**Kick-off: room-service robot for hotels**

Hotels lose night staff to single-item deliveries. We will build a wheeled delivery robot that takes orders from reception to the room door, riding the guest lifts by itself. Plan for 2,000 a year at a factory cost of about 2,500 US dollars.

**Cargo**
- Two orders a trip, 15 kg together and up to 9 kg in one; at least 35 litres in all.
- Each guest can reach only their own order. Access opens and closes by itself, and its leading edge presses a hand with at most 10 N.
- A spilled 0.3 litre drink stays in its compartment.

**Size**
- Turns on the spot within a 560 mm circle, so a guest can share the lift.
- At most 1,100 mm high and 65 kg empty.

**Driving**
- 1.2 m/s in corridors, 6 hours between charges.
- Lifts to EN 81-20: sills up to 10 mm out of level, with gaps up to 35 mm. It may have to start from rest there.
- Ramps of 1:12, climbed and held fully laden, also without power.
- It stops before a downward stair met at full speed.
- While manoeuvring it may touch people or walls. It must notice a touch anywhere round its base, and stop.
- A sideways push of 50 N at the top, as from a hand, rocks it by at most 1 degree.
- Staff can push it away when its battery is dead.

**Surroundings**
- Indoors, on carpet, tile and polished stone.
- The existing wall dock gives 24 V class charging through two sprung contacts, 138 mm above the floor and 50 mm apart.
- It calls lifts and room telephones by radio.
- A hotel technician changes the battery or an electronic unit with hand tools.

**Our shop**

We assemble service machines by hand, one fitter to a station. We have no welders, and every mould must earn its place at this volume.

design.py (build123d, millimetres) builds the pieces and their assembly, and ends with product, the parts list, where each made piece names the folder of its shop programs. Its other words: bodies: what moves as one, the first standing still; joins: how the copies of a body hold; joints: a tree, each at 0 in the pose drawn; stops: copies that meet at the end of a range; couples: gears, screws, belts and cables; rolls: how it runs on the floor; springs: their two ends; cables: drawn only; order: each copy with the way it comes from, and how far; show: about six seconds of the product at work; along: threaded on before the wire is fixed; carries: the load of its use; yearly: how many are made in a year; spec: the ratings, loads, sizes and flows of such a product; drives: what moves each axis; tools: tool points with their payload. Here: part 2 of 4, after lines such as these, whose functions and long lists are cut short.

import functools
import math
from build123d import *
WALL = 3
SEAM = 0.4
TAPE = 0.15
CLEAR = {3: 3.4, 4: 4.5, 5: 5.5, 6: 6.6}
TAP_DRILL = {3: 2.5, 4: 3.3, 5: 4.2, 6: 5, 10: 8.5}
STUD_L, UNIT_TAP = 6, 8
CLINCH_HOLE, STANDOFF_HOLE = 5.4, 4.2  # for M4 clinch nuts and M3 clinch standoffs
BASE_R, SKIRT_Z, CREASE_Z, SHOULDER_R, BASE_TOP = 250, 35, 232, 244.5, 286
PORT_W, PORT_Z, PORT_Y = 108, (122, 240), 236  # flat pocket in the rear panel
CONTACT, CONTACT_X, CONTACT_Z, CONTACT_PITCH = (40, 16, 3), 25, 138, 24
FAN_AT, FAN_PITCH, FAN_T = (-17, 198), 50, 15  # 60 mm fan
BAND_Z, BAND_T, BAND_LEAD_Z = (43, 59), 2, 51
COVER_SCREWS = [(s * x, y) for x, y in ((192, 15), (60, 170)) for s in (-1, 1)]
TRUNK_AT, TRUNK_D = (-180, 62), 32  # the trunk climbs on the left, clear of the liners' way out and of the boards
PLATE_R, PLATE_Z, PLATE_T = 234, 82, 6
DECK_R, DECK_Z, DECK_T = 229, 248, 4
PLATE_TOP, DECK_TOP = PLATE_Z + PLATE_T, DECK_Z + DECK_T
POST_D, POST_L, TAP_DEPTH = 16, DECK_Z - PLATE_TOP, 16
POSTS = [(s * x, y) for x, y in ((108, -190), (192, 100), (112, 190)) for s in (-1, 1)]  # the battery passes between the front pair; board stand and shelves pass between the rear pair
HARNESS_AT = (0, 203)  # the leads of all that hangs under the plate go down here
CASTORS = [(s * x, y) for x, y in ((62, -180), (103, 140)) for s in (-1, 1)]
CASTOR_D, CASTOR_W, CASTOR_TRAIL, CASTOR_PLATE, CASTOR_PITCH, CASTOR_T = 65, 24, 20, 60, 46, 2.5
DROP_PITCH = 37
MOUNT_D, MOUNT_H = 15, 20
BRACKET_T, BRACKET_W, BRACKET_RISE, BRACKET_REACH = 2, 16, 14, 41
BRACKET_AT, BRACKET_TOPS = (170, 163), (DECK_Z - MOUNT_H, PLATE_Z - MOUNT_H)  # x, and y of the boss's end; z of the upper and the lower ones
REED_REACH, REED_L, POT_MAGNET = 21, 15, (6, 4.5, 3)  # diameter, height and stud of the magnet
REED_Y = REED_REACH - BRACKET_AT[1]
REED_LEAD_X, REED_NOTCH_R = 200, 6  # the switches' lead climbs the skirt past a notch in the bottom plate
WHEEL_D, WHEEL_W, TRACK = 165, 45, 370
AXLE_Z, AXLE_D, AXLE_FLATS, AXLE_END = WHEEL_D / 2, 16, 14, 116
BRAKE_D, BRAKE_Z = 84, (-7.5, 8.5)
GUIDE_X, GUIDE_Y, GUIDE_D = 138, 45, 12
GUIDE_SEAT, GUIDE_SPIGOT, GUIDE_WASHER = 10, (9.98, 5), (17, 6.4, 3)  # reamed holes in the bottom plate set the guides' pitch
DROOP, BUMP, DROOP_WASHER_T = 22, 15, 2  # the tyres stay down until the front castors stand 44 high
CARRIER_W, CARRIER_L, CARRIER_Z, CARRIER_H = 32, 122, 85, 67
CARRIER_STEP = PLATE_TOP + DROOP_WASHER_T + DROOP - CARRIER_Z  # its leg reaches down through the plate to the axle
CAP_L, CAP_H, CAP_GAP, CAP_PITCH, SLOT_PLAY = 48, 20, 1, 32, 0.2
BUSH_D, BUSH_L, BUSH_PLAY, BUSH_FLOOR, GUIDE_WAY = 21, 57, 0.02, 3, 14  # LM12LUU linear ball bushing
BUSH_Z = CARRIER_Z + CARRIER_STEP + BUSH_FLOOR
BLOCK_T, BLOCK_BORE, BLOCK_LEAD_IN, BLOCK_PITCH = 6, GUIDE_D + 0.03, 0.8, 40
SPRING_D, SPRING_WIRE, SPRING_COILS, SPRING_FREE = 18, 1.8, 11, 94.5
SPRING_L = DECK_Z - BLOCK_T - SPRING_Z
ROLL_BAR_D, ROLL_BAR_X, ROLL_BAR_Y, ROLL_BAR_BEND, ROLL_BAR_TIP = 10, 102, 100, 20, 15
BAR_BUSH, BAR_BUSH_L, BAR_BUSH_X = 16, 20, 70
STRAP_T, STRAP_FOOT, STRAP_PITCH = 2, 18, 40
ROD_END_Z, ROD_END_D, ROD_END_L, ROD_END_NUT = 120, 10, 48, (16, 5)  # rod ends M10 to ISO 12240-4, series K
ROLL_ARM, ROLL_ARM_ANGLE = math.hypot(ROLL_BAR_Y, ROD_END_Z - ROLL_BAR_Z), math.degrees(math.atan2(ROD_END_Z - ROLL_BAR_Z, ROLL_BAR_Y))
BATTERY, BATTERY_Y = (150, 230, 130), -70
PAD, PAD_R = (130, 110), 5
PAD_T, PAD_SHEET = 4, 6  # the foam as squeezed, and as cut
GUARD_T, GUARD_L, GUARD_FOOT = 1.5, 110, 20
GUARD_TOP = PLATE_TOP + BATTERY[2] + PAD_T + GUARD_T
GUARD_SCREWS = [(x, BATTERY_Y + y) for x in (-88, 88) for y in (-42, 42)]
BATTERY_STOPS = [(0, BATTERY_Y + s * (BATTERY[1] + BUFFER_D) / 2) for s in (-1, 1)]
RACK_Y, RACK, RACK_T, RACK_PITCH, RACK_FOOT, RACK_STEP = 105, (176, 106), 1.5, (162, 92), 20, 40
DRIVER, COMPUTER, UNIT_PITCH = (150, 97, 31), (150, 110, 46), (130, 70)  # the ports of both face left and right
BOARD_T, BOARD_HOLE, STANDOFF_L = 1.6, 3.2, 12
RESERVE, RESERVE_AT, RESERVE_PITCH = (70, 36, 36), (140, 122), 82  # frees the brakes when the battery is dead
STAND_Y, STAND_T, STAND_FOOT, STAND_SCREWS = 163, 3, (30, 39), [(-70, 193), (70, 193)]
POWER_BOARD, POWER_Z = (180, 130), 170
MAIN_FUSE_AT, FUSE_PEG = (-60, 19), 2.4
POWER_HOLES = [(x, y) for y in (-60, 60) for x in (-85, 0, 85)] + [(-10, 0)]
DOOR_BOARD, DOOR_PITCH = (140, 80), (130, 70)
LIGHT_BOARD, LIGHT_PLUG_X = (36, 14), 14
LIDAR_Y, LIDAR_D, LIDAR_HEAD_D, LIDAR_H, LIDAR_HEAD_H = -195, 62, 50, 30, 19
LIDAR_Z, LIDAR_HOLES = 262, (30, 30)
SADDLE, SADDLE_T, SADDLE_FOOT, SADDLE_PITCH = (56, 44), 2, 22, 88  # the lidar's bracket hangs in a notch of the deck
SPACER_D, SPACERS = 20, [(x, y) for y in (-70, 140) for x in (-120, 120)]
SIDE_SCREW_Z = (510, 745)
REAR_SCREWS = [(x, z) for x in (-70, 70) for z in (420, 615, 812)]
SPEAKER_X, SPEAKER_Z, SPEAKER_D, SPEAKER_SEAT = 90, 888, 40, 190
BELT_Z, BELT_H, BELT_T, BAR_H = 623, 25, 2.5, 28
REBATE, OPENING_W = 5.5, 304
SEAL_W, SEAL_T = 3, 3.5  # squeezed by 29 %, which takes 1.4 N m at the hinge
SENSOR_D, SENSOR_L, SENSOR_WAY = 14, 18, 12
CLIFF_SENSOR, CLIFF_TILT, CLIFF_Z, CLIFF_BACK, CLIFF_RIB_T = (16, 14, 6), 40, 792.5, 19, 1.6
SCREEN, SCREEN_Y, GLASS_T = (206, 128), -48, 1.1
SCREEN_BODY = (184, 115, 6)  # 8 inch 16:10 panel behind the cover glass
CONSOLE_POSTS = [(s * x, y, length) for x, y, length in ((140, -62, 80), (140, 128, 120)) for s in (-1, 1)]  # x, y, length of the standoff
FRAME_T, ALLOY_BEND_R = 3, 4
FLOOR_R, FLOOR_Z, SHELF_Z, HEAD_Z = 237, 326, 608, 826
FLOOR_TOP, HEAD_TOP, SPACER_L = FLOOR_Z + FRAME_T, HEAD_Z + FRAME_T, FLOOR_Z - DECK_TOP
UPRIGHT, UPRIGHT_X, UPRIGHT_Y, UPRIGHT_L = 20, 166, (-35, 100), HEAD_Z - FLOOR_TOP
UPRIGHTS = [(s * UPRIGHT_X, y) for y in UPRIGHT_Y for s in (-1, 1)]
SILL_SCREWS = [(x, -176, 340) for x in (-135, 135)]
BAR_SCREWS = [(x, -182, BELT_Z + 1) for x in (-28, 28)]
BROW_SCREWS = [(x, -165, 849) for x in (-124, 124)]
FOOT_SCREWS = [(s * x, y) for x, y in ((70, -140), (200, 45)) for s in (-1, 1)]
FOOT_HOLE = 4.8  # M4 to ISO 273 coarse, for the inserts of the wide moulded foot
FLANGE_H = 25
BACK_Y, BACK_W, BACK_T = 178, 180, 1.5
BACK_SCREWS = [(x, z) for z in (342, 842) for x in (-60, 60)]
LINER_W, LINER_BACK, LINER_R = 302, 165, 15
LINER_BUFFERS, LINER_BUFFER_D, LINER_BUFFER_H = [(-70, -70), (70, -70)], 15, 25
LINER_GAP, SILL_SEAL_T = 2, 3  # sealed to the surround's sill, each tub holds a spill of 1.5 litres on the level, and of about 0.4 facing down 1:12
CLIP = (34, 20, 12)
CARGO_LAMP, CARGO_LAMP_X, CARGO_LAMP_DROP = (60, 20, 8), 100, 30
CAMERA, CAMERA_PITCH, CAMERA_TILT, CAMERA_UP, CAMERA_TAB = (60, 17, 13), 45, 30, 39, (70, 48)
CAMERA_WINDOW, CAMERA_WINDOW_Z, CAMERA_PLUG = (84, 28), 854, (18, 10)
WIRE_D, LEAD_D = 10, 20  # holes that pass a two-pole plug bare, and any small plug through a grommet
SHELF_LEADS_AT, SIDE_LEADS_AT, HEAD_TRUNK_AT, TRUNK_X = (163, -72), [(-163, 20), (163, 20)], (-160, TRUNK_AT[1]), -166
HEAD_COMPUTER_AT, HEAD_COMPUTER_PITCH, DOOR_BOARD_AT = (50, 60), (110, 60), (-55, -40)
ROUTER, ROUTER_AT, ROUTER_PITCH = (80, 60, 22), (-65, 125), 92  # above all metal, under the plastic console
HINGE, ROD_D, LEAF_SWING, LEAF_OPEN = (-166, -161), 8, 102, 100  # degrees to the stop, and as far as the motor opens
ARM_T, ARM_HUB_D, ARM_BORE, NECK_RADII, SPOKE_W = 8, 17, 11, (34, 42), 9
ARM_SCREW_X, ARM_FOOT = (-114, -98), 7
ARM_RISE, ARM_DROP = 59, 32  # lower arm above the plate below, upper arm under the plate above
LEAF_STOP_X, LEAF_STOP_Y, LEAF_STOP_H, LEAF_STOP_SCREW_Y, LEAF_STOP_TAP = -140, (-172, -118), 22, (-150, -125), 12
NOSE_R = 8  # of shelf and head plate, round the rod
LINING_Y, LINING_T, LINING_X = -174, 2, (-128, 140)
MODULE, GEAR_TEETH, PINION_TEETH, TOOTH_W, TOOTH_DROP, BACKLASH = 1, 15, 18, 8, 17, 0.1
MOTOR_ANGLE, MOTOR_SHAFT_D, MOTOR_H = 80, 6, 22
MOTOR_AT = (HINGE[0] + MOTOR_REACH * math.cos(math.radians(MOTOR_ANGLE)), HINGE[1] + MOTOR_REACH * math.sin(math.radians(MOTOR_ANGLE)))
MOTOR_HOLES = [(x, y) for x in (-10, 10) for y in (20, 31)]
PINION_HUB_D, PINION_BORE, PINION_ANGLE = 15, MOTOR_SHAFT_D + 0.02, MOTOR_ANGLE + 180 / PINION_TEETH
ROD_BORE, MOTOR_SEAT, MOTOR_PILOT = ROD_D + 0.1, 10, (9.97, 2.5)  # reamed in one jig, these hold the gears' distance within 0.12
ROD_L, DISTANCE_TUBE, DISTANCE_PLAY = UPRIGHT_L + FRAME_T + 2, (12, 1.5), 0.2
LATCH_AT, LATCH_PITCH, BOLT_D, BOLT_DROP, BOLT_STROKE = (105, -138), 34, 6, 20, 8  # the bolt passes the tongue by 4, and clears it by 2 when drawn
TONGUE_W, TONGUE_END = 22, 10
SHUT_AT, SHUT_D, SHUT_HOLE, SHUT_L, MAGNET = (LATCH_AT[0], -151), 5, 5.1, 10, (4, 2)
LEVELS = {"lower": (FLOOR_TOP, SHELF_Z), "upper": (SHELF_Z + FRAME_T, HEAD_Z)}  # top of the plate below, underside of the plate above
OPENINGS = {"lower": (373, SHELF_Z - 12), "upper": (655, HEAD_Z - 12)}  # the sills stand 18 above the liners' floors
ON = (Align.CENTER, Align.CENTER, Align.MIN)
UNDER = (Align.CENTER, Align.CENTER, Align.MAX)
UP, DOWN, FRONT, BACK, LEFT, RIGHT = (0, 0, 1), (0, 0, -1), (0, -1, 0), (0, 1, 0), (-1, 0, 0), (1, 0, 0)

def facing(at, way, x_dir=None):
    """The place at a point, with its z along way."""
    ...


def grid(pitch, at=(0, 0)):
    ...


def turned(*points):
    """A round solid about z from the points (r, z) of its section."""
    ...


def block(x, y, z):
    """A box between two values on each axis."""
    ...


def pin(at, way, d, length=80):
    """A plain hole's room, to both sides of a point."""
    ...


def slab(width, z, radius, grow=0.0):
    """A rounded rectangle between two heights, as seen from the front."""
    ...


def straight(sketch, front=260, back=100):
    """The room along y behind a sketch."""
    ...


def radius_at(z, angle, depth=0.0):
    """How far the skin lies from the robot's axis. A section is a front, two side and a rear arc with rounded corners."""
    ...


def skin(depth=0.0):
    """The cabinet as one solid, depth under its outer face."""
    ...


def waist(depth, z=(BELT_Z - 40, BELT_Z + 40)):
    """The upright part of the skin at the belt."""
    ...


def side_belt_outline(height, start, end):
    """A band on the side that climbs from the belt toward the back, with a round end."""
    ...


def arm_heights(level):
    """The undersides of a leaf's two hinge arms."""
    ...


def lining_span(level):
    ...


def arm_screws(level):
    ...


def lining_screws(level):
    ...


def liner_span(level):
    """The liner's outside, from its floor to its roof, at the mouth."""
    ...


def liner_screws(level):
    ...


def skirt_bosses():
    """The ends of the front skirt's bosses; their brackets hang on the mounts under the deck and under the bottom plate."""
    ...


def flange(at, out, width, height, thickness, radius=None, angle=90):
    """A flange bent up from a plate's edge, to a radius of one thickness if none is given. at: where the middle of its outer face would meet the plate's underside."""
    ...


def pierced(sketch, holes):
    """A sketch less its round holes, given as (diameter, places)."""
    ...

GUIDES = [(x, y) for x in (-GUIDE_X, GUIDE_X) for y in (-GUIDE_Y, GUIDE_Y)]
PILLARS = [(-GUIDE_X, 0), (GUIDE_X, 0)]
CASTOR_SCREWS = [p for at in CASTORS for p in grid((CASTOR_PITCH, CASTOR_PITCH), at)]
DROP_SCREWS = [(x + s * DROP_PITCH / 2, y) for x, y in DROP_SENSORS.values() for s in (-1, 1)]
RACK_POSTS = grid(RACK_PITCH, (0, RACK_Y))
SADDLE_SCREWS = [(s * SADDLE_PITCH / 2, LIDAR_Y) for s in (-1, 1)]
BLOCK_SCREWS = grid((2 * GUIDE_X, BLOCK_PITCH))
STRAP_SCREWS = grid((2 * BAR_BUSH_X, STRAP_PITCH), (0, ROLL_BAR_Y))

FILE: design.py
RESERVE_SCREWS = [(RESERVE_AT[0], RESERVE_AT[1] + s * RESERVE_PITCH / 2) for s in (-1, 1)]
MOUNTS = grid((2 * BRACKET_AT[0], 2 * (BRACKET_AT[1] - BRACKET_REACH)))
REEDS = [(s * BRACKET_AT[0], REED_Y) for s in (-1, 1)]
BOTTOM_TAPS = [(6, BATTERY_STOPS), (5, CASTOR_SCREWS + GUARD_SCREWS + STAND_SCREWS + STRAP_SCREWS + MOUNTS), (4, RACK_POSTS + RESERVE_SCREWS), (3, DROP_SCREWS + REEDS)]
DECK_TAPS = [(5, MOUNTS), (4, COVER_SCREWS + SADDLE_SCREWS), (3, REEDS)]


def make_bottom_plate():
    with BuildSketch() as plate:
        Circle(PLATE_R)
        with Locations((-TRACK / 2, 0), (TRACK / 2, 0)):
            RectangleRounded(WHEEL_W + 10, WHEEL_D + 8, 8, mode=Mode.SUBTRACT)
        with Locations(*PILLARS):
            RectangleRounded(CARRIER_W + 40, CAP_L + 8, 6, mode=Mode.SUBTRACT)
        with Locations((16 - AXLE_END, 0), (AXLE_END - 16, 0)):
            RectangleRounded(50, 20, 6, mode=Mode.SUBTRACT)  # the motors' cables rise through here
        with Locations(*[Vector(s * REED_LEAD_X, REED_Y).normalized() * PLATE_R for s in (-1, 1)]):
            Circle(REED_NOTCH_R, mode=Mode.SUBTRACT)
    with BuildPart() as part:
        extrude(pierced(plate.sketch, BOTTOM_TAPS + [(CLEAR[6], POSTS), (GUIDE_SEAT, GUIDES), (TRUNK_D, [HARNESS_AT])]), PLATE_T)
    return part.part


def make_deck():
    with BuildSketch() as plate:
        Circle(DECK_R)
        with Locations((0, 35)):
            RectangleRounded(150, 170, 20, mode=Mode.SUBTRACT)
        with Locations((0, LIDAR_Y - 10)):
            RectangleRounded(LIDAR_D + 6, LIDAR_D + 28, 6, mode=Mode.SUBTRACT)  # the lidar drops through here and comes out forward
    with BuildPart() as part:
        extrude(pierced(plate.sketch, DECK_TAPS + [(CLEAR[6], POSTS + BLOCK_SCREWS + SPACERS), (GUIDE_WASHER[0] + 2, GUIDES), (TRUNK_D, [TRUNK_AT])]), DECK_T)
    return part.part


def blind_tap(thread, depth=TAP_DEPTH):
    """The room of a blind tapped hole that runs along z."""
    core, drilled = TAP_DRILL[thread] / 2, depth + 4
    return turned((0, 0), (thread / 2, 0), (thread / 2, depth), (core, depth), (core, drilled), (0, drilled + 0.6 * core))


def tapped_rod(d, length, thread):
    """A chamfered rod with a blind tapped hole in each end."""
    hole = blind_tap(thread)
    with BuildPart() as part:
        Cylinder(d / 2, length, align=ON)
        chamfer(part.edges().filter_by(GeomType.CIRCLE), 0.5)
        add([hole, facing((0, 0, length), DOWN) * hole], mode=Mode.SUBTRACT)
    return part.part


def make_post():
    return tapped_rod(POST_D, POST_L, 6)


def make_guide():
    """Its spigot stands in the bottom plate."""
    d, length = GUIDE_SPIGOT
    with BuildPart() as part:
        add(tapped_rod(GUIDE_D, POST_L + length, 6))
        add(turned((d / 2 - 0.5, 0), (GUIDE_D, 0), (GUIDE_D, length), (d / 2, length), (d / 2, 0.5)), mode=Mode.SUBTRACT)
    return part.part


def make_spacer():
    """Carries the cabinet across the slit."""
    return tapped_rod(SPACER_D, SPACER_L, 6)


def make_carrier():
    with BuildPart() as part:
        Box(CARRIER_W, CARRIER_L, CARRIER_H, align=ON)
        Box(CARRIER_W, AXLE_D + SLOT_PLAY, AXLE_Z + AXLE_FLATS / 2 - CARRIER_Z, align=ON, mode=Mode.SUBTRACT)
        add([block((-CARRIER_W, CARRIER_W), y, (0, CARRIER_STEP)) for y in ((-CARRIER_L, -CAP_L / 2), (CAP_L / 2, CARRIER_L))], mode=Mode.SUBTRACT)
        with Locations((0, -GUIDE_Y, CARRIER_H), (0, GUIDE_Y, CARRIER_H)):
            CounterBoreHole(GUIDE_WAY / 2, (BUSH_D + BUSH_PLAY) / 2, CARRIER_Z + CARRIER_H - BUSH_Z)
        chamfer(part.edges().filter_by(GeomType.CIRCLE).group_by(Axis.Z)[-1], 0.5)
        with Locations((0, -CAP_PITCH / 2), (0, CAP_PITCH / 2)):
            add(blind_tap(6), mode=Mode.SUBTRACT)
        add(pin((0, 0, ROD_END_Z - CARRIER_Z), RIGHT, ROD_END_D), mode=Mode.SUBTRACT)
    return part.part


def make_clamp_cap():
    with BuildPart() as part:
        Box(CARRIER_W, CAP_L, CAP_H, align=UNDER)
        Box(CARRIER_W, AXLE_D + SLOT_PLAY, CARRIER_Z - CAP_GAP - AXLE_Z + AXLE_FLATS / 2, align=UNDER, mode=Mode.SUBTRACT)
        with Locations((0, -CAP_PITCH / 2), (0, CAP_PITCH / 2)):
            Hole(CLEAR[6] / 2)
    return part.part


def make_upper_block():
    """Goes over the guides before the deck, lead-ins first, and holds the springs down. The bump post and the deck's screws go into its threads."""
    with BuildSketch() as plate:
        RectangleRounded(CARRIER_W, CARRIER_L, 6)
    with BuildPart() as part:
        extrude(pierced(plate.sketch, [(BLOCK_BORE, [(0, -GUIDE_Y), (0, GUIDE_Y)]), (6, [(0, k * BLOCK_PITCH / 2) for k in (-1, 0, 1)])]), BLOCK_T)
        chamfer(part.faces().sort_by(Axis.Z)[-1].inner_wires().sort_by(SortBy.LENGTH)[-2:].edges(), BLOCK_LEAD_IN)
    return part.part


def make_anti_roll_bar():
    """A U whose middle twists; its arms slide in the rod ends on the carriers."""
    x, arm = ROLL_BAR_X, ROLL_ARM + ROLL_BAR_TIP
    with BuildPart() as part:
        with BuildLine():
            FilletPolyline((-x, -arm), (-x, 0), (x, 0), (x, -arm), radius=ROLL_BAR_BEND)
        with BuildSketch(Plane.XZ.offset(arm)):
            with Locations((-x, 0)):
                Circle(ROLL_BAR_D / 2)
        sweep()
        chamfer(part.faces().filter_by(Plane.XZ).edges(), 0.5)
    return part.part


def make_spring():
    with BuildPart() as part:
        Cylinder(SPRING_D / 2, SPRING_L, align=ON)
        Hole(SPRING_D / 2 - SPRING_WIRE)
    return part.part


def hat(width, length, top, foot, t):
    """A strip bent to a hat section, with its feet on z = 0; width is taken between its walls."""
    x = width / 2
    with BuildPart() as part:
        with BuildSketch(Plane.XZ) as profile:
            side = [(x, top - t), (x, 0), (x + t + foot, 0), (x + t + foot, t), (x + t, t), (x + t, top)]
            Polygon(*side, *[(-u, v) for u, v in side[::-1]], align=None)
            for corners, radius in (([(x, top - t), (x + t, t)], t), ([(x, 0), (x + t, top)], 2 * t)):
                fillet([v for v in profile.vertices() if any(math.dist((abs(v.X), v.Y), c) < 0.01 for c in corners)], radius)
        extrude(amount=length / 2, both=True)
    return part.part


def make_battery_guard():
    with BuildPart() as part:
        add(hat(BATTERY[0] + 2, GUARD_L, GUARD_TOP - PLATE_TOP, GUARD_FOOT, GUARD_T))
        with Locations(*[(u, v - BATTERY_Y) for u, v in GUARD_SCREWS]):
            Hole(CLEAR[5] / 2)
    return part.part


def make_bar_strap():
    with BuildPart() as part:
        add(hat(BAR_BUSH, BAR_BUSH_L, BAR_BUSH + STRAP_T, STRAP_FOOT, STRAP_T))
        with GridLocations(STRAP_PITCH, 1, 2, 1):
            Hole(CLEAR[5] / 2)
    return part.part


def make_battery_pad():
    with BuildPart() as part:
        with BuildSketch():
            RectangleRounded(*PAD, PAD_R)
        extrude(amount=PAD_SHEET)
    return part.part


def make_board_shelf():
    with BuildSketch() as plate:
        RectangleRounded(*RACK, 6)
        with GridLocations(20, 1, 5, 1):
            SlotOverall(70, 8, rotation=90, mode=Mode.SUBTRACT)
    with BuildPart() as part:
        extrude(pierced(plate.sketch, [(CLEAR[4], grid(RACK_PITCH) + grid(UNIT_PITCH))]), RACK_T)
    return part.part


def make_board_stand():
    """Carries the power board upright. Its feet point to the back, so that it comes off first and opens the shelves' way."""
    low, high = 2 * STAND_T, POWER_Z + POWER_BOARD[1] / 2 + 3 - PLATE_TOP
    with BuildSketch() as plate:
        add(slab(POWER_BOARD[0] + 4, (low, high), 6))
    with BuildPart() as part:
        extrude(pierced(plate.sketch, [(STANDOFF_HOLE, [(x, POWER_Z + y - PLATE_TOP) for x, y in POWER_HOLES])]), STAND_T)
        add([flange((x, 0, 0), FRONT, *STAND_FOOT, STAND_T) for x, _ in STAND_SCREWS])
        add([pin((x, 0, y - STAND_Y), BACK, CLEAR[5]) for x, y in STAND_SCREWS], mode=Mode.SUBTRACT)
    return part.part


def make_lidar_saddle():
    with BuildPart() as part:
        add(hat(*SADDLE, LIDAR_Z - DECK_Z + SADDLE_T, SADDLE_FOOT, SADDLE_T))
        with Locations(*[(x, 0) for x, _ in SADDLE_SCREWS]):
            Hole(CLEAR[4] / 2)
        with Locations(*grid(LIDAR_HOLES)):
            Hole(CLEAR[3] / 2)
    return part.part


def make_skirt_bracket():
    t = BRACKET_T
    with BuildPart() as part:
        add(block((-BRACKET_W / 2, BRACKET_W / 2), (2 * t, BRACKET_REACH + 7), (0, t)))
        add(flange((0, 0, 0), FRONT, BRACKET_W, BRACKET_RISE + 7, t))
        add([pin((0, BRACKET_REACH, 0), UP, CLEAR[5]), pin((0, REED_REACH, 0), UP, SHUT_HOLE), pin((0, 0, BRACKET_RISE), BACK, CLEAR[4])], mode=Mode.SUBTRACT)
    return part.part


def make_charge_contact():
    with BuildSketch() as plate:
        RectangleRounded(*CONTACT[:2], 3)
    with BuildPart() as part:
        extrude(pierced(plate.sketch, [(3, [(-CONTACT_PITCH / 2, 0), (CONTACT_PITCH / 2, 0)])]), CONTACT[2])
    return part.part


def bare_board(size, holes=()):
    with BuildSketch() as plate:
        Rectangle(*size)
    with BuildPart() as part:
        extrude(pierced(plate.sketch, holes), BOARD_T)
    return part.part


def make_power_board():
    return bare_board(POWER_BOARD, [(BOARD_HOLE, POWER_HOLES), (FUSE_PEG, [MAIN_FUSE_AT])])


def make_door_board():
    return bare_board(DOOR_BOARD, [(BOARD_HOLE, grid(DOOR_PITCH))])


def make_light_board():
    return bare_board(LIGHT_BOARD)


# ---------------------------------------------------------------- Cabinet frame

MOTOR_SCREWS = [(MOTOR_AT[0] + x, MOTOR_AT[1] + y) for x, y in MOTOR_HOLES]
LATCH_SCREWS = [(LATCH_AT[0] + s * LATCH_PITCH / 2, LATCH_AT[1]) for s in (-1, 1)]
LEAF_STOP_SCREWS = [(LEAF_STOP_X, y) for y in LEAF_STOP_SCREW_Y]
NOSE = [(-180, HINGE[1] + 12), (HINGE[0] - 5.5, HINGE[1] - NOSE_R)]  # the corners of shelf and head plate beside the rod
DOOR_GEAR_HOLES = [(CLEAR[3], MOTOR_SCREWS + LATCH_SCREWS), (CLEAR[4], LEAF_STOP_SCREWS), (ROD_BORE, [HINGE]), (MOTOR_SEAT, [MOTOR_AT]), (BOLT_D + 0.4, [LATCH_AT]), (SHUT_HOLE, [SHUT_AT])]
ROUTER_POSTS = [(ROUTER_AT[0] + s * ROUTER_PITCH / 2, ROUTER_AT[1]) for s in (-1, 1)]
HEAD_POSTS = grid(DOOR_PITCH, DOOR_BOARD_AT) + grid(HEAD_COMPUTER_PITCH, HEAD_COMPUTER_AT) + ROUTER_POSTS
CAMERA_SCREWS = [(s * CAMERA_PITCH / 2, 0) for s in (-1, 1)]
SHELF_SCREW_Z = SHELF_Z + 16
BEND, HEAD_BEND = 2 * FRAME_T, ALLOY_BEND_R + FRAME_T
CAMERA_TAB_Y = BROW_SCREWS[0][1] + HEAD_BEND * (1 - math.tan(math.radians(45 - CAMERA_TILT / 2)))
ON_CAMERA_TAB = Location((0, CAMERA_TAB_Y, 0), (90 + CAMERA_TILT, 0, 0)) * Pos(0, CAMERA_UP)  # in the head plate's own frame


def make_floor_plate():
    front = SILL_SCREWS[0][1]
    with BuildSketch() as plate:
        Circle(FLOOR_R)
        with Locations((0, (front + BACK_Y) / 2)):
            Rectangle(2 * BASE_R, BACK_Y - front - 2 * BEND, mode=Mode.INTERSECT)
        with Locations((0, 50)):
            RectangleRounded(180, 160, 20, mode=Mode.SUBTRACT)
    with BuildPart() as part:
        extrude(pierced(plate.sketch, [(CLEAR[6], SPACERS), (CLEAR[5], UPRIGHTS), (FOOT_HOLE, FOOT_SCREWS), (CLEAR[4], [HINGE]), (CLINCH_HOLE, LINER_BUFFERS), (TRUNK_D, [TRUNK_AT])]), FRAME_T)
        add([flange((0, front, 0), FRONT, 290, FLANGE_H, FRAME_T), flange((0, BACK_Y, 0), BACK, BACK_W - 20, FLANGE_H, FRAME_T)])
        add([pin((x, y, z - FLOOR_Z), BACK, CLEAR[4]) for x, y, z in SILL_SCREWS], mode=Mode.SUBTRACT)
        add([pin((x, BACK_Y, z - FLOOR_Z), BACK, CLINCH_HOLE) for x, z in BACK_SCREWS[:2]], mode=Mode.SUBTRACT)
    return part.part


def make_shelf():
    side, front = UPRIGHT_X - UPRIGHT / 2, BAR_SCREWS[0][1]
    x, edge = side - BEND, SHUT_AT[1] - 9
    with BuildSketch() as plate:
        Polygon(*NOSE, (-50, NOSE[1][1]), (-50, front + BEND), (50, front + BEND), (50, edge), (x, edge), (x, 150), (-x, 150), (-x, -62), (NOSE[0][0], -62), align=None)
        fillet([v for v in plate.vertices() if abs(v.X) > 100 and (v.X, v.Y) != (-x, -62)], NOSE_R)
        with Locations((0, 40)):
            RectangleRounded(200, 140, 20, mode=Mode.SUBTRACT)
    with BuildPart() as part:
        extrude(pierced(plate.sketch, DOOR_GEAR_HOLES + [(CLINCH_HOLE, LINER_BUFFERS)]), FRAME_T)
        add(flange((0, front, 0), FRONT, 100, FLANGE_H, FRAME_T))
        add([flange((s * side, sum(UPRIGHT_Y) / 2, 0), (s, 0, 0), UPRIGHT_Y[1] - UPRIGHT_Y[0] + 24, FLANGE_H, FRAME_T) for s in (-1, 1)])
        add([pin((u, y, z - SHELF_Z), BACK, CLEAR[4]) for u, y, z in BAR_SCREWS], mode=Mode.SUBTRACT)
        add(pin((0, front, BELT_Z - SHELF_Z), BACK, SENSOR_WAY, 20), mode=Mode.SUBTRACT)
        add([pin((u, y, SHELF_SCREW_Z - SHELF_Z), RIGHT, CLINCH_HOLE) for u, y in UPRIGHTS], mode=Mode.SUBTRACT)
    return part.part


def make_head_plate():
    """Of aluminium, which keeps the centre of mass low. Between its front flanges a tab leans forward and carries the camera."""
    front, (tab_w, tab_l) = BROW_SCREWS[0][1], CAMERA_TAB
    x, ear, edge, back = -NOSE[0][0], LEAF_STOP_X + ARM_T / 2, front + HEAD_BEND, BACK_Y - HEAD_BEND
    with BuildSketch() as plate:
        Polygon(*NOSE, (ear, NOSE[1][1]), (ear, edge), (x, edge), (x, back), (-x, back), align=None)
        fillet(plate.vertices().group_by(Axis.Y)[-1], 45)
        fillet([v for v in plate.vertices() if v.Y < 0 and abs(v.X) > -HINGE[0]], NOSE_R)
    holes = [(CLEAR[5], UPRIGHTS), (CLEAR[4], [p[:2] for p in CONSOLE_POSTS]), (STANDOFF_HOLE, HEAD_POSTS), (LEAD_D, [SHELF_LEADS_AT, *SIDE_LEADS_AT]), (TRUNK_D, [HEAD_TRUNK_AT])]
    with BuildPart() as part:
        extrude(pierced(plate.sketch, DOOR_GEAR_HOLES + holes), FRAME_T)
        add([flange((x, front, 0), FRONT, 32, FLANGE_H + 6, FRAME_T, ALLOY_BEND_R) for x in (-116, 116)])
        add(flange((0, BACK_Y, 0), BACK, BACK_W - 20, FLANGE_H, FRAME_T, ALLOY_BEND_R))
        add(flange((0, CAMERA_TAB_Y, 0), FRONT, tab_w, tab_l, FRAME_T, ALLOY_BEND_R, 90 - CAMERA_TILT))
        add([pin((x, y, z - HEAD_Z), BACK, CLEAR[4]) for x, y, z in BROW_SCREWS], mode=Mode.SUBTRACT)
        add([pin((x, BACK_Y, z - HEAD_Z), BACK, CLINCH_HOLE) for x, z in BACK_SCREWS[2:]], mode=Mode.SUBTRACT)
        with BuildSketch(Plane(ON_CAMERA_TAB)):
            with Locations(*CAMERA_SCREWS):
                Circle(CLEAR[3] / 2)
            with Locations((0, CAMERA_PLUG[1] / 2)):
                RectangleRounded(CAMERA_PLUG[0], 2 * CAMERA_PLUG[1], 2)  # an open notch for the USB plug
        extrude(amount=-FRAME_T, mode=Mode.SUBTRACT)
    return part.part


def make_back_plate():
    """Ties floor and head together, and carries the liners' backs and the rear shell."""
    low, high = BACK_SCREWS[0][1] - 9, BACK_SCREWS[-1][1] + 9
    with BuildSketch() as plate:
        add(slab(BACK_W, (low, high), 6))
    holes = [(CLEAR[4], BACK_SCREWS + liner_screws("lower") + liner_screws("upper")), (CLINCH_HOLE, REAR_SCREWS), (50, [(0, sum(liner_span(level)) / 2) for level in LEVELS])]
    with BuildPart() as part:
        extrude(pierced(plate.sketch, holes), BACK_T)
    return part.part


def upright_outline():
    """20 x 20 profile with 6 mm slots at front and back; the cross screws clamp on its closed sides."""
    slot = [(9.5, -10), (10, -9.5), (10, -3), (8.2, -3), (8.2, -5.5), (6.6, -5.5), (3.9, -2.8), (3.9, 2.8), (6.6, 5.5), (8.2, 5.5), (8.2, 3), (10, 3), (10, 9.5), (9.5, 10)]
    return [((complex(*p) * 1j**k).real, (complex(*p) * 1j**k).imag) for k in (1, 3) for p in slot]


UPRIGHT_HOLES = [z - FLOOR_TOP for z in (*SIDE_SCREW_Z, SHELF_SCREW_Z)]


def make_upright():
    with BuildPart() as part:
        with BuildSketch():
            Polygon(*upright_outline(), align=None)
            Circle(TAP_DRILL[5] / 2, mode=Mode.SUBTRACT)
        extrude(amount=UPRIGHT_L)
        with Locations((0, 0, TAP_DEPTH / 2), (0, 0, UPRIGHT_L - TAP_DEPTH / 2)):
            Cylinder(2.5, TAP_DEPTH, mode=Mode.SUBTRACT)
        add([pin((0, 0, z), RIGHT, CLEAR[4]) for z in UPRIGHT_HOLES], mode=Mode.SUBTRACT)
    return part.part


# ---------------------------------------------------------------- Door gear

ARM_FACE = LINING_Y + LINING_T - HINGE[1]
SLEEVE_D, SLEEVE_BORE, PRESS = 12, ROD_BORE, 0.05
GEAR_L = ARM_DROP - 0.4
SET_SCREW_ANGLE = 180


def make_hinge_rod():
    """Screwed to the floor plate by either end, it passes the shelf and the head plate in reamed holes."""
    return tapped_rod(ROD_D, ROD_L, 4)

def distance_length(level):
    low, high = arm_heights(level)
    return high - low - ARM_T - DISTANCE_PLAY


def distance_tube(level):
    """Stands on the rod between a leaf's arms, and holds the geared one at its height until the leaf is hung."""
    d, wall = DISTANCE_TUBE
    with BuildPart() as part:
        Cylinder(d / 2, distance_length(level), align=ON)
        Hole(d / 2 - wall)
    return part.part


def make_lower_distance_tube():
    return distance_tube("lower")


def make_upper_distance_tube():
    return distance_tube("upper")


def make_hinge_arm():
    """A gooseneck that reaches round the jamb from the rod to the leaf. At the end of the swing its spoke lies flat on the leaf's stop."""
    (inner, outer), half = NECK_RADII, SPOKE_W / 2
    toe = ARM_SCREW_X[1] - HINGE[0] + 8
    on_spoke = lambda along, aside: Vector(along, aside).rotate(Axis.Z, LEAF_SWING)
    chord = lambda radius, off: math.sqrt(radius**2 - off**2)
    heel, instep = (chord(inner, ARM_FACE), ARM_FACE), (chord(outer, ARM_FACE + ARM_FOOT), ARM_FACE + ARM_FOOT)
    spoke = [on_spoke(chord(outer, half), half), on_spoke(0, half), on_spoke(0, -half), on_spoke(chord(inner, half), -half)]
    with BuildPart() as part:
        with BuildSketch() as plate:
            with BuildLine():
                Polyline(heel, (toe, ARM_FACE), (toe, ARM_FACE + ARM_FOOT), instep)
                ThreePointArc(instep, (outer, 0), spoke[0])
                Polyline(*spoke)
                ThreePointArc(spoke[-1], (inner, 0), heel)
            make_face()
            Circle(ARM_HUB_D / 2)
            fillet([v for v in plate.vertices() if abs(v.Y) > 0.01], 2)
            Circle(ARM_BORE / 2, mode=Mode.SUBTRACT)
        extrude(amount=ARM_T)
        add([pin((x - HINGE[0], ARM_FACE, ARM_T / 2), BACK, CLEAR[4], 20) for x in ARM_SCREW_X], mode=Mode.SUBTRACT)
    return part.part


def make_leaf_stop():
    """Screwed under the plate above a leaf, it reaches with a finger into the geared arm's gooseneck."""
    (front, back), face = LEAF_STOP_Y, HINGE[1] - SPOKE_W / 2
    with BuildPart() as part:
        with BuildSketch() as plate:
            Polygon((front, 0), (front, -ARM_DROP), (face, -ARM_DROP), (face, -LEAF_STOP_H), (back, -LEAF_STOP_H), (back, 0), align=None)
            fillet([v for v in plate.vertices() if v.Y < 0], 1.5)
        extrude(amount=ARM_T)
        add([facing((y, 0, ARM_T / 2), FRONT) * blind_tap(4, LEAF_STOP_TAP) for y in LEAF_STOP_SCREW_Y], mode=Mode.SUBTRACT)
    return part.part


def spigot():
    """The end of a sleeve that is pressed into an arm, from its tip to its shoulder."""
    r = (ARM_BORE + PRESS) / 2
    return [(SLEEVE_BORE / 2, 0), (r - 0.4, 0), (r, 0.4), (r, ARM_T), (SLEEVE_D / 2, ARM_T)]


def sleeve_profile(length):
    return spigot() + [(SLEEVE_D / 2, length - 0.5), (SLEEVE_D / 2 - 0.5, length), (SLEEVE_BORE / 2, length)]


def make_hinge_bush():
    """Runs on the rod and stands on the plate below: it bears the leaf's weight."""
    with BuildPart() as part:
        add(turned(*sleeve_profile(ARM_RISE + ARM_T)))
    return part.part


def gear_outline(teeth):
    """Involute teeth of 20 degrees, the first on +x."""
    pitch, pressure = MODULE * teeth / 2, math.radians(20)
    base, root, tip = pitch * math.cos(pressure), pitch - 1.25 * MODULE, pitch + MODULE
    involute = lambda r: math.tan(math.acos(base / r)) - math.acos(base / r)
    half = lambda r: (math.pi * MODULE / 2 - BACKLASH) / 2 / pitch + involute(pitch) - involute(max(r, base))
    at = lambda r, a: (r * math.cos(a), r * math.sin(a))
    radii = [base + (tip - base) * k / 4 for k in range(5)]
    with BuildSketch() as sketch:
        with BuildLine():
            for k in range(teeth):
                a, step = k * 2 * math.pi / teeth, 2 * math.pi / teeth
                for s in (-1, 1):
                    Line(at(root, a + s * half(root)), at(base, a + s * half(base)))
                    Spline([at(r, a + s * half(r)) for r in radii])
                ThreePointArc(at(tip, a - half(tip)), at(tip, a), at(tip, a + half(tip)))
                ThreePointArc(at(root, a + half(root)), at(root, a + step / 2), at(root, a + step - half(root)))
        make_face()
    return sketch.sketch


def make_hinge_gear():
    with BuildPart() as part:
        with BuildSketch(Plane.XY.offset(ARM_DROP - TOOTH_DROP)):
            add(gear_outline(GEAR_TEETH))
            Circle(SLEEVE_BORE / 2, mode=Mode.SUBTRACT)
        extrude(amount=TOOTH_W)
        add(turned(*sleeve_profile(GEAR_L)))
    return part.part


def on_hub(angle, radius=PINION_HUB_D / 2):
    """A place on the pinion's hub, facing out, in the pinion's own frame."""
    return Rot(0, 0, angle - PINION_ANGLE) * facing((radius, 0, 1.5 * TOOTH_W), RIGHT)


def make_pinion():
    with BuildPart() as part:
        extrude(gear_outline(PINION_TEETH), TOOTH_W)
        Cylinder(PINION_HUB_D / 2, 2 * TOOTH_W, align=ON)
        Hole(PINION_BORE / 2)
        add(on_hub(SET_SCREW_ANGLE) * pin((0, 0, 0), UP, 4, PINION_HUB_D - 2), mode=Mode.SUBTRACT)
    return part.part


def lining(level):
    """The inner panel of a leaf; its upper edge carries the tongue that the latch bolt drops into."""
    low, high = lining_span(level)
    with BuildSketch() as plate:
        with Locations((sum(LINING_X) / 2, 0)):
            add(slab(LINING_X[1] - LINING_X[0], (low, high), 8))
    with BuildPart() as part:
        extrude(Pos(0, 0, -LINING_T) * pierced(plate.sketch, [(CLEAR[4], arm_screws(level) + lining_screws(level))]), LINING_T)
        reach = LATCH_AT[1] - LINING_Y
        add(Rot(0, 180, 0) * flange((-LATCH_AT[0], high + 2 * LINING_T, 0), BACK, TONGUE_W, reach + TONGUE_END, LINING_T))
        fillet(part.edges().filter_by(Axis.Y).group_by(Axis.Z)[0], TONGUE_END - 2)
        add(pin((LATCH_AT[0], high, -reach), BACK, BOLT_D + 2), mode=Mode.SUBTRACT)
        add(pin((SHUT_AT[0], high, LINING_Y - SHUT_AT[1]), BACK, MAGNET[0] + 0.1), mode=Mode.SUBTRACT)
    return part.part


def make_upper_lining():
    return lining("upper")


def make_lower_lining():
    return lining("lower")


# ---------------------------------------------------------------- Standard parts


def hex_socket(af, top, depth):
    with BuildPart() as part:
        with BuildSketch(Plane.XY.offset(top)):
            RegularPolygon(af / 2, 6, major_radius=False)
        extrude(amount=-depth)
    return part.part


def shank(d, length):
    return [(0, -length), (0.39 * d, -length), (d / 2, 0.12 * d - length), (d / 2, 0)]


@functools.cache
def make_screw(name):
    """An ISO 7380 button head, ISO 4762 cap, ISO 4026 set or pan-head tapping screw, by its name."""
    kind, size = name.split()
    d, length = map(float, size.lstrip("M").split("x"))
    with BuildPart() as part:
        if kind == "TAPPING":
            add(turned((0, -length), (0.4, -length), (d / 2, 0.8 * d - length), (d / 2, 0), (4, 0), (4, 2), (2.6, 3.4), (0, 3.4)))
            add([block((-2.1, 2.1), (-0.5, 0.5), (1.2, 4)), block((-0.5, 0.5), (-2.1, 2.1), (1.2, 4))], mode=Mode.SUBTRACT)
        elif kind == "ISO4762":
            add(turned(*shank(d, length), (5, 0), (5, 0.9 * d), (4.5, d), (0, d)))
            add(hex_socket(5, d, 3.3), mode=Mode.SUBTRACT)
        elif kind == "ISO4026":
            add(turned(*shank(d, length), (0, 0)))
            add(hex_socket(d / 2, 0, d / 2), mode=Mode.SUBTRACT)
        else:
            r, high, key = {3: 2.85, 4: 3.8, 5: 4.75, 6: 5.25}[d], 0.55 * d, {3: 2, 4: 2.5, 5: 3, 6: 4}[d]
            add(turned(*shank(d, length), (r, 0), (r, 0.15 * high), (0.9 * r, 0.4 * high), (0.47 * r, high), (0, high)))
            add(hex_socket(key, high, 0.6 * high), mode=Mode.SUBTRACT)
    return part.part


def tube(d, bore, z):
    return turned((bore / 2, z[0]), (d / 2, z[0]), (d / 2, z[1]), (bore / 2, z[1]))


def make_board_standoff():
    return tube(STANDOFF_HOLE, 3, (0, STANDOFF_L))


def make_clinch_nut():
    return turned((2, -0.9), (CLINCH_HOLE / 2, -0.9), (CLINCH_HOLE / 2, 0), (3.95, 0), (3.95, 2), (2, 2))


def make_insert():
    return tube(5, 4, (-6, 0))


def make_lock_nut():
    with BuildPart() as part:
        add([hex_socket(7, 3.2, 3.2), tube(6.6, 0, (0, 5))])
        Hole(2)
    return part.part


def make_lower_mount():
    """Its stud lies below z = 0, and the bracket's screw goes into its other end."""
    with BuildPart() as part:
        add(make_buffer(MOUNT_D, MOUNT_H, 5))
        with Locations((0, 0, MOUNT_H)):
            Hole(5 / 2, UNIT_TAP)
    return part.part


def make_upper_mount():
    """Its free end has the peg that a skirt's upper bracket is lifted onto."""
    with BuildPart() as part:
        add(make_buffer(MOUNT_D, MOUNT_H, 5))
        add(facing((0, 0, MOUNT_H), DOWN) * turned(*shank(5, STUD_L), (0, 0)))
    return part.part


def make_rod_end():
    """Its shank lies along z and its bore along x; the ball is drawn as one with the eye"""
    with BuildPart() as part:
        add([pin((0, 0, 0), RIGHT, 28, 10.5), pin((0, 0, 0), RIGHT, 13, 14), tube(ROD_END_D, 0, (0, ROD_END_L))])
        add(pin((0, 0, 0), RIGHT, ROLL_BAR_D + 0.06), mode=Mode.SUBTRACT)
    return part.part


def make_bar_bush():
    """The strap lies between its two lips. The slit by which it goes over the bar isn't drawn"""
    with BuildPart() as part:
        for lip, z, length in ((0, -BAR_BUSH_L / 2, BAR_BUSH_L), (1, BAR_BUSH_L / 2, STRAP_T), (1, -BAR_BUSH_L / 2, -STRAP_T)):
            with BuildSketch(Plane.XY.offset(z)) as outline:
                with Locations((0, lip / 2)):
                    Rectangle(BAR_BUSH + 2 * lip, BAR_BUSH + lip)
                fillet(outline.vertices().group_by(Axis.Y)[-1], STRAP_T + lip)
            extrude(amount=length)
        Hole(ROLL_BAR_D / 2)
    return part.part


def make_magnet():
    return tube(MAGNET[0], 0, (0, MAGNET[1]))


def make_hex_standoff(length, d=4):
    """Its stud lies below z = 0."""
    with BuildPart() as part:
        add(hex_socket({4: 7, 6: 10}[d], length, length))
        Cylinder(d / 2, STUD_L, align=UNDER)
        with Locations((0, 0, length)):
            Hole(d / 2, 10)
    return part.part


def make_buffer(d, height, stud):
    return turned((0, -STUD_L), (stud / 2, -STUD_L), (stud / 2, 0), (d / 2, 0), (d / 2, height - 1), (d / 2 - 1, height), (0, height))


def make_washer(d, bore, thickness):
    return tube(d, bore, (0, thickness))


def make_guide_bush():
    """Its balls and their cage aren't drawn"""
    with BuildPart() as part:
        add(tube(BUSH_D, GUIDE_D + 0.04, (0, BUSH_L)))
        chamfer(part.edges().filter_by(GeomType.CIRCLE).sort_by(SortBy.RADIUS)[-2:], 0.5)
    return part.part


def make_grommet(hole, sheet):
    r = hole / 2
    return turned((r - 2, -1.5), (r - 0.3, -1.5), (r + 0.7, -0.3), (r + 0.7, 0), (r, 0), (r, sheet), (r + 2, sheet), (r + 2, sheet + 1.5), (r - 2, sheet + 1.5))


def make_cable_clip():
    with BuildPart() as part:
        Box(CLIP[0], CLIP[2], CLIP[1], align=ON)
        with BuildSketch(Plane.XZ):
            with Locations((0, CLIP[1] / 2)):
                RectangleRounded(CLIP[0] - 4, CLIP[1] - 4, 2)
        extrude(amount=CLIP[2], both=True, mode=Mode.SUBTRACT)
    return part.part


def make_droop_washer():
    return tube(20, GUIDE_D - 0.3, (0, DROOP_WASHER_T))


# ---------------------------------------------------------------- Bought units

AXLE_L = TRACK / 2 - AXLE_END
RIM_D = 140
WHEEL_BEARINGS = (-21, 9)


def make_wheel_stator():
    """The hollow shaft with its two flats, whose shoulders stop on the carrier, and the wound stator on it."""
    with BuildPart() as part:
        web, ring = BRAKE_Z[0], BRAKE_D / 2 + 2
        add(turned((4.5, -AXLE_L), (AXLE_D / 2, -AXLE_L), (AXLE_D / 2, -24), (8.5, -24), (8.5, -11), (11, -11), (11, web - 3), (ring, web - 3), (ring, -15), (60, -15), (60, 15), (ring, 15), (ring, web), (11, web), (11, 9), (8.5, 9), (8.5, 19), (0, 19), (0, -AXLE_L + 8), (4.5, -AXLE_L + 8)))
        add([block((-10, 10), y, (-AXLE_L, GUIDE_X + (CARRIER_W - TRACK) / 2)) for y in ((-10, -AXLE_FLATS / 2), (AXLE_FLATS / 2, 10))], mode=Mode.SUBTRACT)
    return part.part


def make_wheel_brake():
    """On the stator's web: springs clamp a disc that turns with the outer cover, and a coil frees it."""
    return tube(BRAKE_D, 22, BRAKE_Z)


def make_wheel_rotor():
    """The rim with its magnets and the two side covers."""
    r, w, seat = RIM_D / 2, WHEEL_W / 2, 17.53
    return turned((9.5, -w), (r, -w), (r, w), (0, w), (0, 20), (15, 20), (15, 19.1), (seat, 19.1), (seat, 9), (22, 9), (26, 18), (60.8, 18), (60.8, -18), (26, -18), (22, -11), (seat, -11), (seat, -21.1), (15, -21.1), (15, -21.5), (9.5, -21.5))


def make_wheel_bearing():
    return tube(35, 17, (0, 10))


def make_tyre():
    with BuildPart() as part:
        add(tube(WHEEL_D, RIM_D, (-WHEEL_W / 2, WHEEL_W / 2)))
        fillet(part.edges().filter_by(GeomType.CIRCLE).sort_by(SortBy.RADIUS)[-2:], 7)
        add([tube(WHEEL_D + 2, WHEEL_D - 4, (z - 1, z + 1)) for z in (-8, 8)], mode=Mode.SUBTRACT)
    return part.part


def make_castor_plate():
    with BuildSketch() as plate:
        RectangleRounded(CASTOR_PLATE, CASTOR_PLATE, 5)
    with BuildPart() as part:
        extrude(pierced(plate.sketch, [(CLEAR[5], grid((CASTOR_PITCH, CASTOR_PITCH)))]), -CASTOR_T)
        add(turned((0, 0), (22, 0), (22, -6), (5, -6), (5, -11.1), (8, -11.1), (8, -13), (0, -13)))
    return part.part


def make_castor_fork():
    axle = CASTOR_D / 2 - PLATE_Z
    with BuildPart() as part:
        add(tube(44, 10.1, (-11, -6.1)))
        with BuildSketch(Plane.YZ.offset(CASTOR_W / 2 + 0.5), Plane.YZ.offset(-CASTOR_W / 2 - 3)):
            Polygon((-15, -10), (CASTOR_TRAIL - 6, axle - 8), (CASTOR_TRAIL + 9, axle - 8), (CASTOR_TRAIL + 9, axle + 5), (15, -10), align=None)
        extrude(amount=2.5)
        add(pin((0, CASTOR_TRAIL, axle), RIGHT, 8, CASTOR_W + 6))
    return part.part


def make_castor_wheel():
    with BuildPart() as part:
        add(tube(CASTOR_D, 8.1, (-CASTOR_W / 2, CASTOR_W / 2)))
        fillet(part.edges().filter_by(GeomType.CIRCLE).sort_by(SortBy.RADIUS)[-2:], 4)
    return part.part


def case(size, taps=(), thread=4, radius=3):
    """A housing with rounded corners and blind tapped holes in its underside."""
    with BuildPart() as part:
        with BuildSketch():
            RectangleRounded(*size[:2], radius)
        extrude(amount=size[2])
        for x, y in taps:
            add(Pos(x, y) * tube(thread, 0, (0, UNIT_TAP)), mode=Mode.SUBTRACT)
    return part.part


def eared(size, holes, thread=3, thickness=2):
    """A housing on a flange with clearance holes."""
    with BuildSketch() as plate:
        RectangleRounded(2 * max(x for x, _ in holes) + 7.5, size[1], 3)
    with BuildPart() as part:
        extrude(pierced(plate.sketch, [(CLEAR[thread], holes)]), thickness)
        add(case(size, radius=2))
    return part.part


def make_battery():
    return case(BATTERY, radius=6)


def make_reserve_pack():
    return eared(RESERVE, [(-RESERVE_PITCH / 2, 0), (RESERVE_PITCH / 2, 0)], 4)


def make_motor_driver():
    with BuildPart() as part:
        add(case(DRIVER, grid(UNIT_PITCH)))
        with Locations((-DRIVER[0] / 2, 0, 16), (DRIVER[0] / 2, 0, 16)):
            Box(10, 70, 12)  # plugs
    return part.part


def make_navigation_computer():
    with BuildPart() as part:
        add(case(COMPUTER, grid(UNIT_PITCH)))
        with Locations((0, 0, COMPUTER[2])), GridLocations(10, 1, 13, 1):
            Box(6, COMPUTER[1], 16, mode=Mode.SUBTRACT)  # cooling fins
    return part.part


def make_router():
    return eared(ROUTER, [(-ROUTER_PITCH / 2, 0), (ROUTER_PITCH / 2, 0)])


def make_screen_computer():
    return eared((100, 70, 20), grid(HEAD_COMPUTER_PITCH))


def make_drop_sensor():
    with BuildPart() as part:
        add(eared((29.5, 13, 13), [(-DROP_PITCH / 2, 0), (DROP_PITCH / 2, 0)], thickness=1.5))
        with Locations((-9, 0, 13), (9, 0, 13)):
            Hole(3.5, 1)
    return part.part


def make_lidar_base():
    with BuildPart() as part:
        add(turned((0, 0), (LIDAR_D / 2, 0), (LIDAR_D / 2, LIDAR_H - 3), (LIDAR_D / 2 - 3, LIDAR_H), (6, LIDAR_H), (6, LIDAR_H - 10), (8, LIDAR_H - 10), (8, LIDAR_H - 13), (0, LIDAR_H - 13)))
        add([Pos(x, y) * tube(3, 0, (0, UNIT_TAP)) for x, y in grid(LIDAR_HOLES)], mode=Mode.SUBTRACT)
    return part.part


def make_lidar_head():
    r = LIDAR_HEAD_D / 2
    with BuildPart() as part:
        add(turned((0, -12.9), (7.9, -12.9), (7.9, -10.1), (5.95, -10.1), (5.95, 0.5), (r, 0.5), (r - 1, LIDAR_HEAD_H - 2), (r - 3, LIDAR_HEAD_H), (0, LIDAR_HEAD_H)))
        add([pin((x, -r, 9), BACK, 9, 8) for x in (-7, 7)], mode=Mode.SUBTRACT)
    return part.part


def make_depth_camera():
    with BuildPart() as part:
        add(case(CAMERA, CAMERA_SCREWS, 3))
        with Locations(*[(x, 0, CAMERA[2]) for x in (-20, -7, 7, 20)]):
            Hole(3, 1)
    return part.part


def make_range_sensor():
    return tube(SENSOR_D, 0, (-SENSOR_L, 0))


def make_cliff_sensor():
    with BuildPart() as part:
        add(case(CLIFF_SENSOR, radius=1))
        with Locations((-2.5, 0, CLIFF_SENSOR[2]), (2.5, 0, CLIFF_SENSOR[2])):
            Hole(1.5, 0.5)
    return part.part


def make_dock_receiver():
    """A fin parts its two eyes, so that it tells on which side the dock's beacon lies."""
    with BuildPart() as part:
        add(tube(SENSOR_D, 0, (-SENSOR_L, 0)))
        with Locations((-3, 0), (3, 0)):
            Hole(2.5, 4)
    return part.part


def make_cargo_lamp():
    return case(CARGO_LAMP, radius=8)


def make_screen():
    with BuildPart() as part:
        with BuildSketch():
            RectangleRounded(*SCREEN, 3)
        extrude(amount=-GLASS_T)
        Box(*SCREEN_BODY, align=UNDER)
    return part.part


def make_speaker():
    return turned((0, 2), (8, 2), (17, 0), (SPEAKER_D / 2, 0), (SPEAKER_D / 2, 3), (11, 8), (11, 16), (0, 16))


def make_fan():
    with BuildPart() as part:
        add(case((60, 60, FAN_T), radius=4))
        with Locations(*grid((FAN_PITCH, FAN_PITCH))):
            Hole(4.3 / 2)
        add(tube(57, 26, (0, FAN_T)), mode=Mode.SUBTRACT)
        with Locations((0, 0, FAN_T / 2)), PolarLocations(20.5, 7):
            Box(17, 1, 13, rotation=(35, 0, 0))
    return part.part


def make_stop_button():
    return turned((0, -34), (9.5, -34), (9.5, -12), (11, -12), (11, 0), (14.5, 0), (14.5, 4), (9, 4), (9, 9), (17, 9), (17, 14), (12, 18), (0, 19))


def make_release_button():
    return turned((0, -25), (6.5, -25), (6.5, -10), (8, -10), (8, 0), (9, 0), (9, 1.5), (6, 1.5), (6, 3.5), (0, 3.5))


def make_charge_socket():
    return turned((0, -15), (6, -15), (6, -10), (8, -10), (8, 0), (9.5, 0), (9.5, 2), (7.5, 2), (7.5, 6), (6, 6), (6, 1), (0, 1))


def make_panel_nut(d, af, height=4):
    with BuildPart() as part:
        add(hex_socket(af, height, height))
        Hole(d / 2)
    return part.part


def make_main_switch():
    with BuildPart() as part:
        Box(19, 12.7, 11, align=UNDER)
        Box(7.8, 4.8, 17, align=UNDER)
        Box(21, 15, 2, align=ON)
        with BuildSketch(Plane.XZ):
            Polygon((-8.3, 2), (8.3, 2), (8.3, 5), (-8.3, 2.2), align=None)
        extrude(amount=5, both=True)
    return part.part


def make_door_motor():
    """Worm gearbox and motor; the output shaft stands on the origin."""
    with BuildPart() as part:
        with Locations((0, 13.5)):
            add(case((32, 45, MOTOR_H), [(x, y - 13.5) for x, y in MOTOR_HOLES], 3, 4))
        add(pin((3, 57.5, MOTOR_H / 2), BACK, MOTOR_H - 1, 44))
        Cylinder(MOTOR_PILOT[0] / 2, MOTOR_PILOT[1], align=UNDER)
        add([tube(MOTOR_SHAFT_D + 0.06, 0, (-MOTOR_PILOT[1], 18)), tube(15.2, 0, (7.9, 14.1))], mode=Mode.SUBTRACT)
    return part.part


def make_door_motor_shaft():
    with BuildPart() as part:
        add([tube(MOTOR_SHAFT_D, 0, (-FRAME_T - TOOTH_DROP, 17.9)), tube(15, 0, (8, 14))])
        add(block((-5, 0.5 - MOTOR_SHAFT_D / 2), (-5, 5), (-30, -FRAME_T)), mode=Mode.SUBTRACT)
    return part.part


def barrel(length):
    """A switch's barrel, whose collar lies on the plate."""
    r = SHUT_D / 2
    return turned((0, -length), (r, -length), (r, 0), (r + 1, 0), (r + 1, 3), (0, 3))


def make_end_switch():
    return barrel(FRAME_T + SHUT_L)


def make_skirt_reed():
    return barrel(REED_L)


def make_latch_solenoid():
    with BuildPart() as part:
        add([case((LATCH_PITCH + 8, 18, UNIT_TAP), [(x - LATCH_AT[0], 0) for x, _ in LATCH_SCREWS], 3), case((24, 18, MOTOR_H), radius=2)])
        add([tube(BOLT_D + 0.1, 0, (0, 4)), tube(9.1, 0, (4, 12 + BOLT_STROKE))], mode=Mode.SUBTRACT)
    return part.part


def make_latch_bolt():
    tip = -FRAME_T - BOLT_DROP
    return turned((0, tip), (BOLT_D / 2 - 1, tip), (BOLT_D / 2, tip + 1.5), (BOLT_D / 2, 4), (4.5, 4), (4.5, 12), (0, 12))


def make_bumper_strip():
    with BuildPart() as part:
        add(tube(2 * (BASE_R + BAND_T), 2 * BASE_R + TAPE, BAND_Z) & block((-260, 260), (-260, -SEAM), (0, 100)))
    return part.part


def make_belt_lamp():
    with BuildPart() as part:
        add(waist(WALL + TAPE) & block((44, 156), (-220, -160), (BELT_Z - 5, BELT_Z + 5)))
        add(waist(WALL + 2, (500, 700)), mode=Mode.SUBTRACT)
    return part.part


@functools.cache
def make_side_lamp_right():
    with BuildPart() as part:
        add(side_belt_outline(10, 0.08, 0.98) & skin(WALL + TAPE))
        add(skin(WALL + 2), mode=Mode.SUBTRACT)
    return part.part


def make_side_lamp_left():
    with BuildPart() as part:
        add(make_side_lamp_right())
        mirror(about=Plane.YZ, mode=Mode.REPLACE)
    return part.part


def make_seal(level):
    """Foam tape round an opening, which the shut leaf squeezes."""
    with BuildPart() as part:
        add(straight(slab(OPENING_W, OPENINGS[level], 12, 0.5 + SEAL_W) - slab(OPENING_W, OPENINGS[level], 12, 0.5), back=160))
        add(skin(REBATE - SEAL_T), mode=Mode.INTERSECT)
        add(skin(REBATE - 0.05), mode=Mode.SUBTRACT)
    return part.part


def make_sill_seal(level):
    """Foam tape behind the surround's sill and round its corners, which the liner's mouth squeezes."""
    rim = lambda grow: slab(LINER_W, liner_span(level), LINER_R, grow)
    with BuildPart() as part:
        add(straight(rim(1) - rim(-4) - slab(OPENING_W, OPENINGS[level], 12, 0.2), back=160) & block((-200, 200), (-260, -160), (300, OPENINGS[level][0] + 5)))
        add(skin(REBATE + WALL + 0.05), mode=Mode.INTERSECT)
        add(skin(REBATE + WALL + SILL_SEAL_T), mode=Mode.SUBTRACT)
    return part.part


# ---------------------------------------------------------------- Where each copy stands

HOME, HALF_TURN = Location(), Rot(0, 0, 180)
SIDES = (-1, 1)
FLIPPED = Pos(0, 0, BELT_Z) * Rot(0, 180, 0) * Pos(0, 0, -BELT_Z)
RACK_Z = [PLATE_TOP + RACK_FOOT, PLATE_TOP + RACK_FOOT + RACK_T + RACK_STEP]
POWER_Y, HEAD_BOARD_Z = STAND_Y + STANDOFF_L, HEAD_Z + STANDOFF_L
CAMERA_PLACE = Pos(0, 0, HEAD_Z) * ON_CAMERA_TAB
CEILINGS = [above for _, above in LEVELS.values()]
ARM_Z = [z for level in LEVELS for z in arm_heights(level)]
WHEELS = [facing((s * TRACK / 2, 0, AXLE_Z), (s, 0, 0)) for s in SIDES]
PINIONS = [Location((*MOTOR_AT, z - TOOTH_DROP), (0, 0, PINION_ANGLE)) for z in CEILINGS]
SKIRT_ENDS = [turn * Location(at, (0, 180, 0)) for turn in (HOME, HALF_TURN) for at in skirt_bosses()]
CONSOLE_ENDS = [facing((x, y, HEAD_TOP + length), DOWN) for x, y, length in CONSOLE_POSTS]
PORT_INSIDE = PORT_Y - WALL
ROLL_ARM_WAY = Vector(FRONT).rotate(Axis.X, -ROLL_ARM_ANGLE)


def on(z, points, way=UP):
    """Places on a level, with their z along way."""
    return [facing((x, y, z), way) for x, y in points]


def on_wall(y, points, way):
    """Places on a wall that faces the front or the back."""
    return [facing((x, y, z), way) for x, z in points]


def on_port(y, points, way):
    """Places on the port panel, which stands turned to the back."""
    return [HALF_TURN * place for place in on_wall(-y, points, way)]


def both_sides(place):
    """The mirror image of a place on the right, then the place itself."""
    plane, flip = Plane(place), lambda v: Vector(-v.X, v.Y, v.Z)
    return [Plane(flip(plane.origin), flip(plane.x_dir), flip(plane.z_dir)).location, place]


def on_side(y, z, out=0.0):
    """A place that lies flat on the right side of the skin."""

    def point(y, z):
        angle = 0.0
        for _ in range(8):
            angle = math.degrees(math.asin(y / radius_at(z, angle)))
        return Vector(radius_at(z, angle), 0, z).rotate(Axis.Z, angle)

    along, up = point(y + 5, z) - point(y - 5, z), point(y, z + 5) - point(y, z - 5)
    return Plane(point(y, z), x_dir=along, z_dir=along.cross(up)).offset(out).location


def inside_skin(x, z, depth):
    """The point on the front of the skin, depth under its face."""
    angle = -90.0
    for _ in range(12):
        angle = -math.degrees(math.acos(x / radius_at(z, angle, depth)))
    return x, radius_at(z, angle, depth) * math.sin(math.radians(angle)), z


PLACES = {
    # Chassis
    "Bottom plate": [Pos(0, 0, PLATE_Z)],
    "Deck": [Pos(0, 0, DECK_Z)],
    "Plate grommet": on(PLATE_Z, [HARNESS_AT]),
    "Trunk grommet": on(DECK_Z, [TRUNK_AT]),
    "Post": on(PLATE_TOP, POSTS),
    "Guide": on(PLATE_TOP - GUIDE_SPIGOT[1], GUIDES),
    "Guide washer": on(PLATE_Z, GUIDES, DOWN) + on(DECK_Z, GUIDES),
    "Post screw": on(PLATE_Z, POSTS, DOWN) + on(PLATE_Z - GUIDE_WASHER[2], GUIDES, DOWN) + on(DECK_TOP, POSTS) + on(DECK_Z + GUIDE_WASHER[2], GUIDES),
    "Castor plate": on(PLATE_Z, CASTORS),
    "Castor fork": on(PLATE_Z, CASTORS),
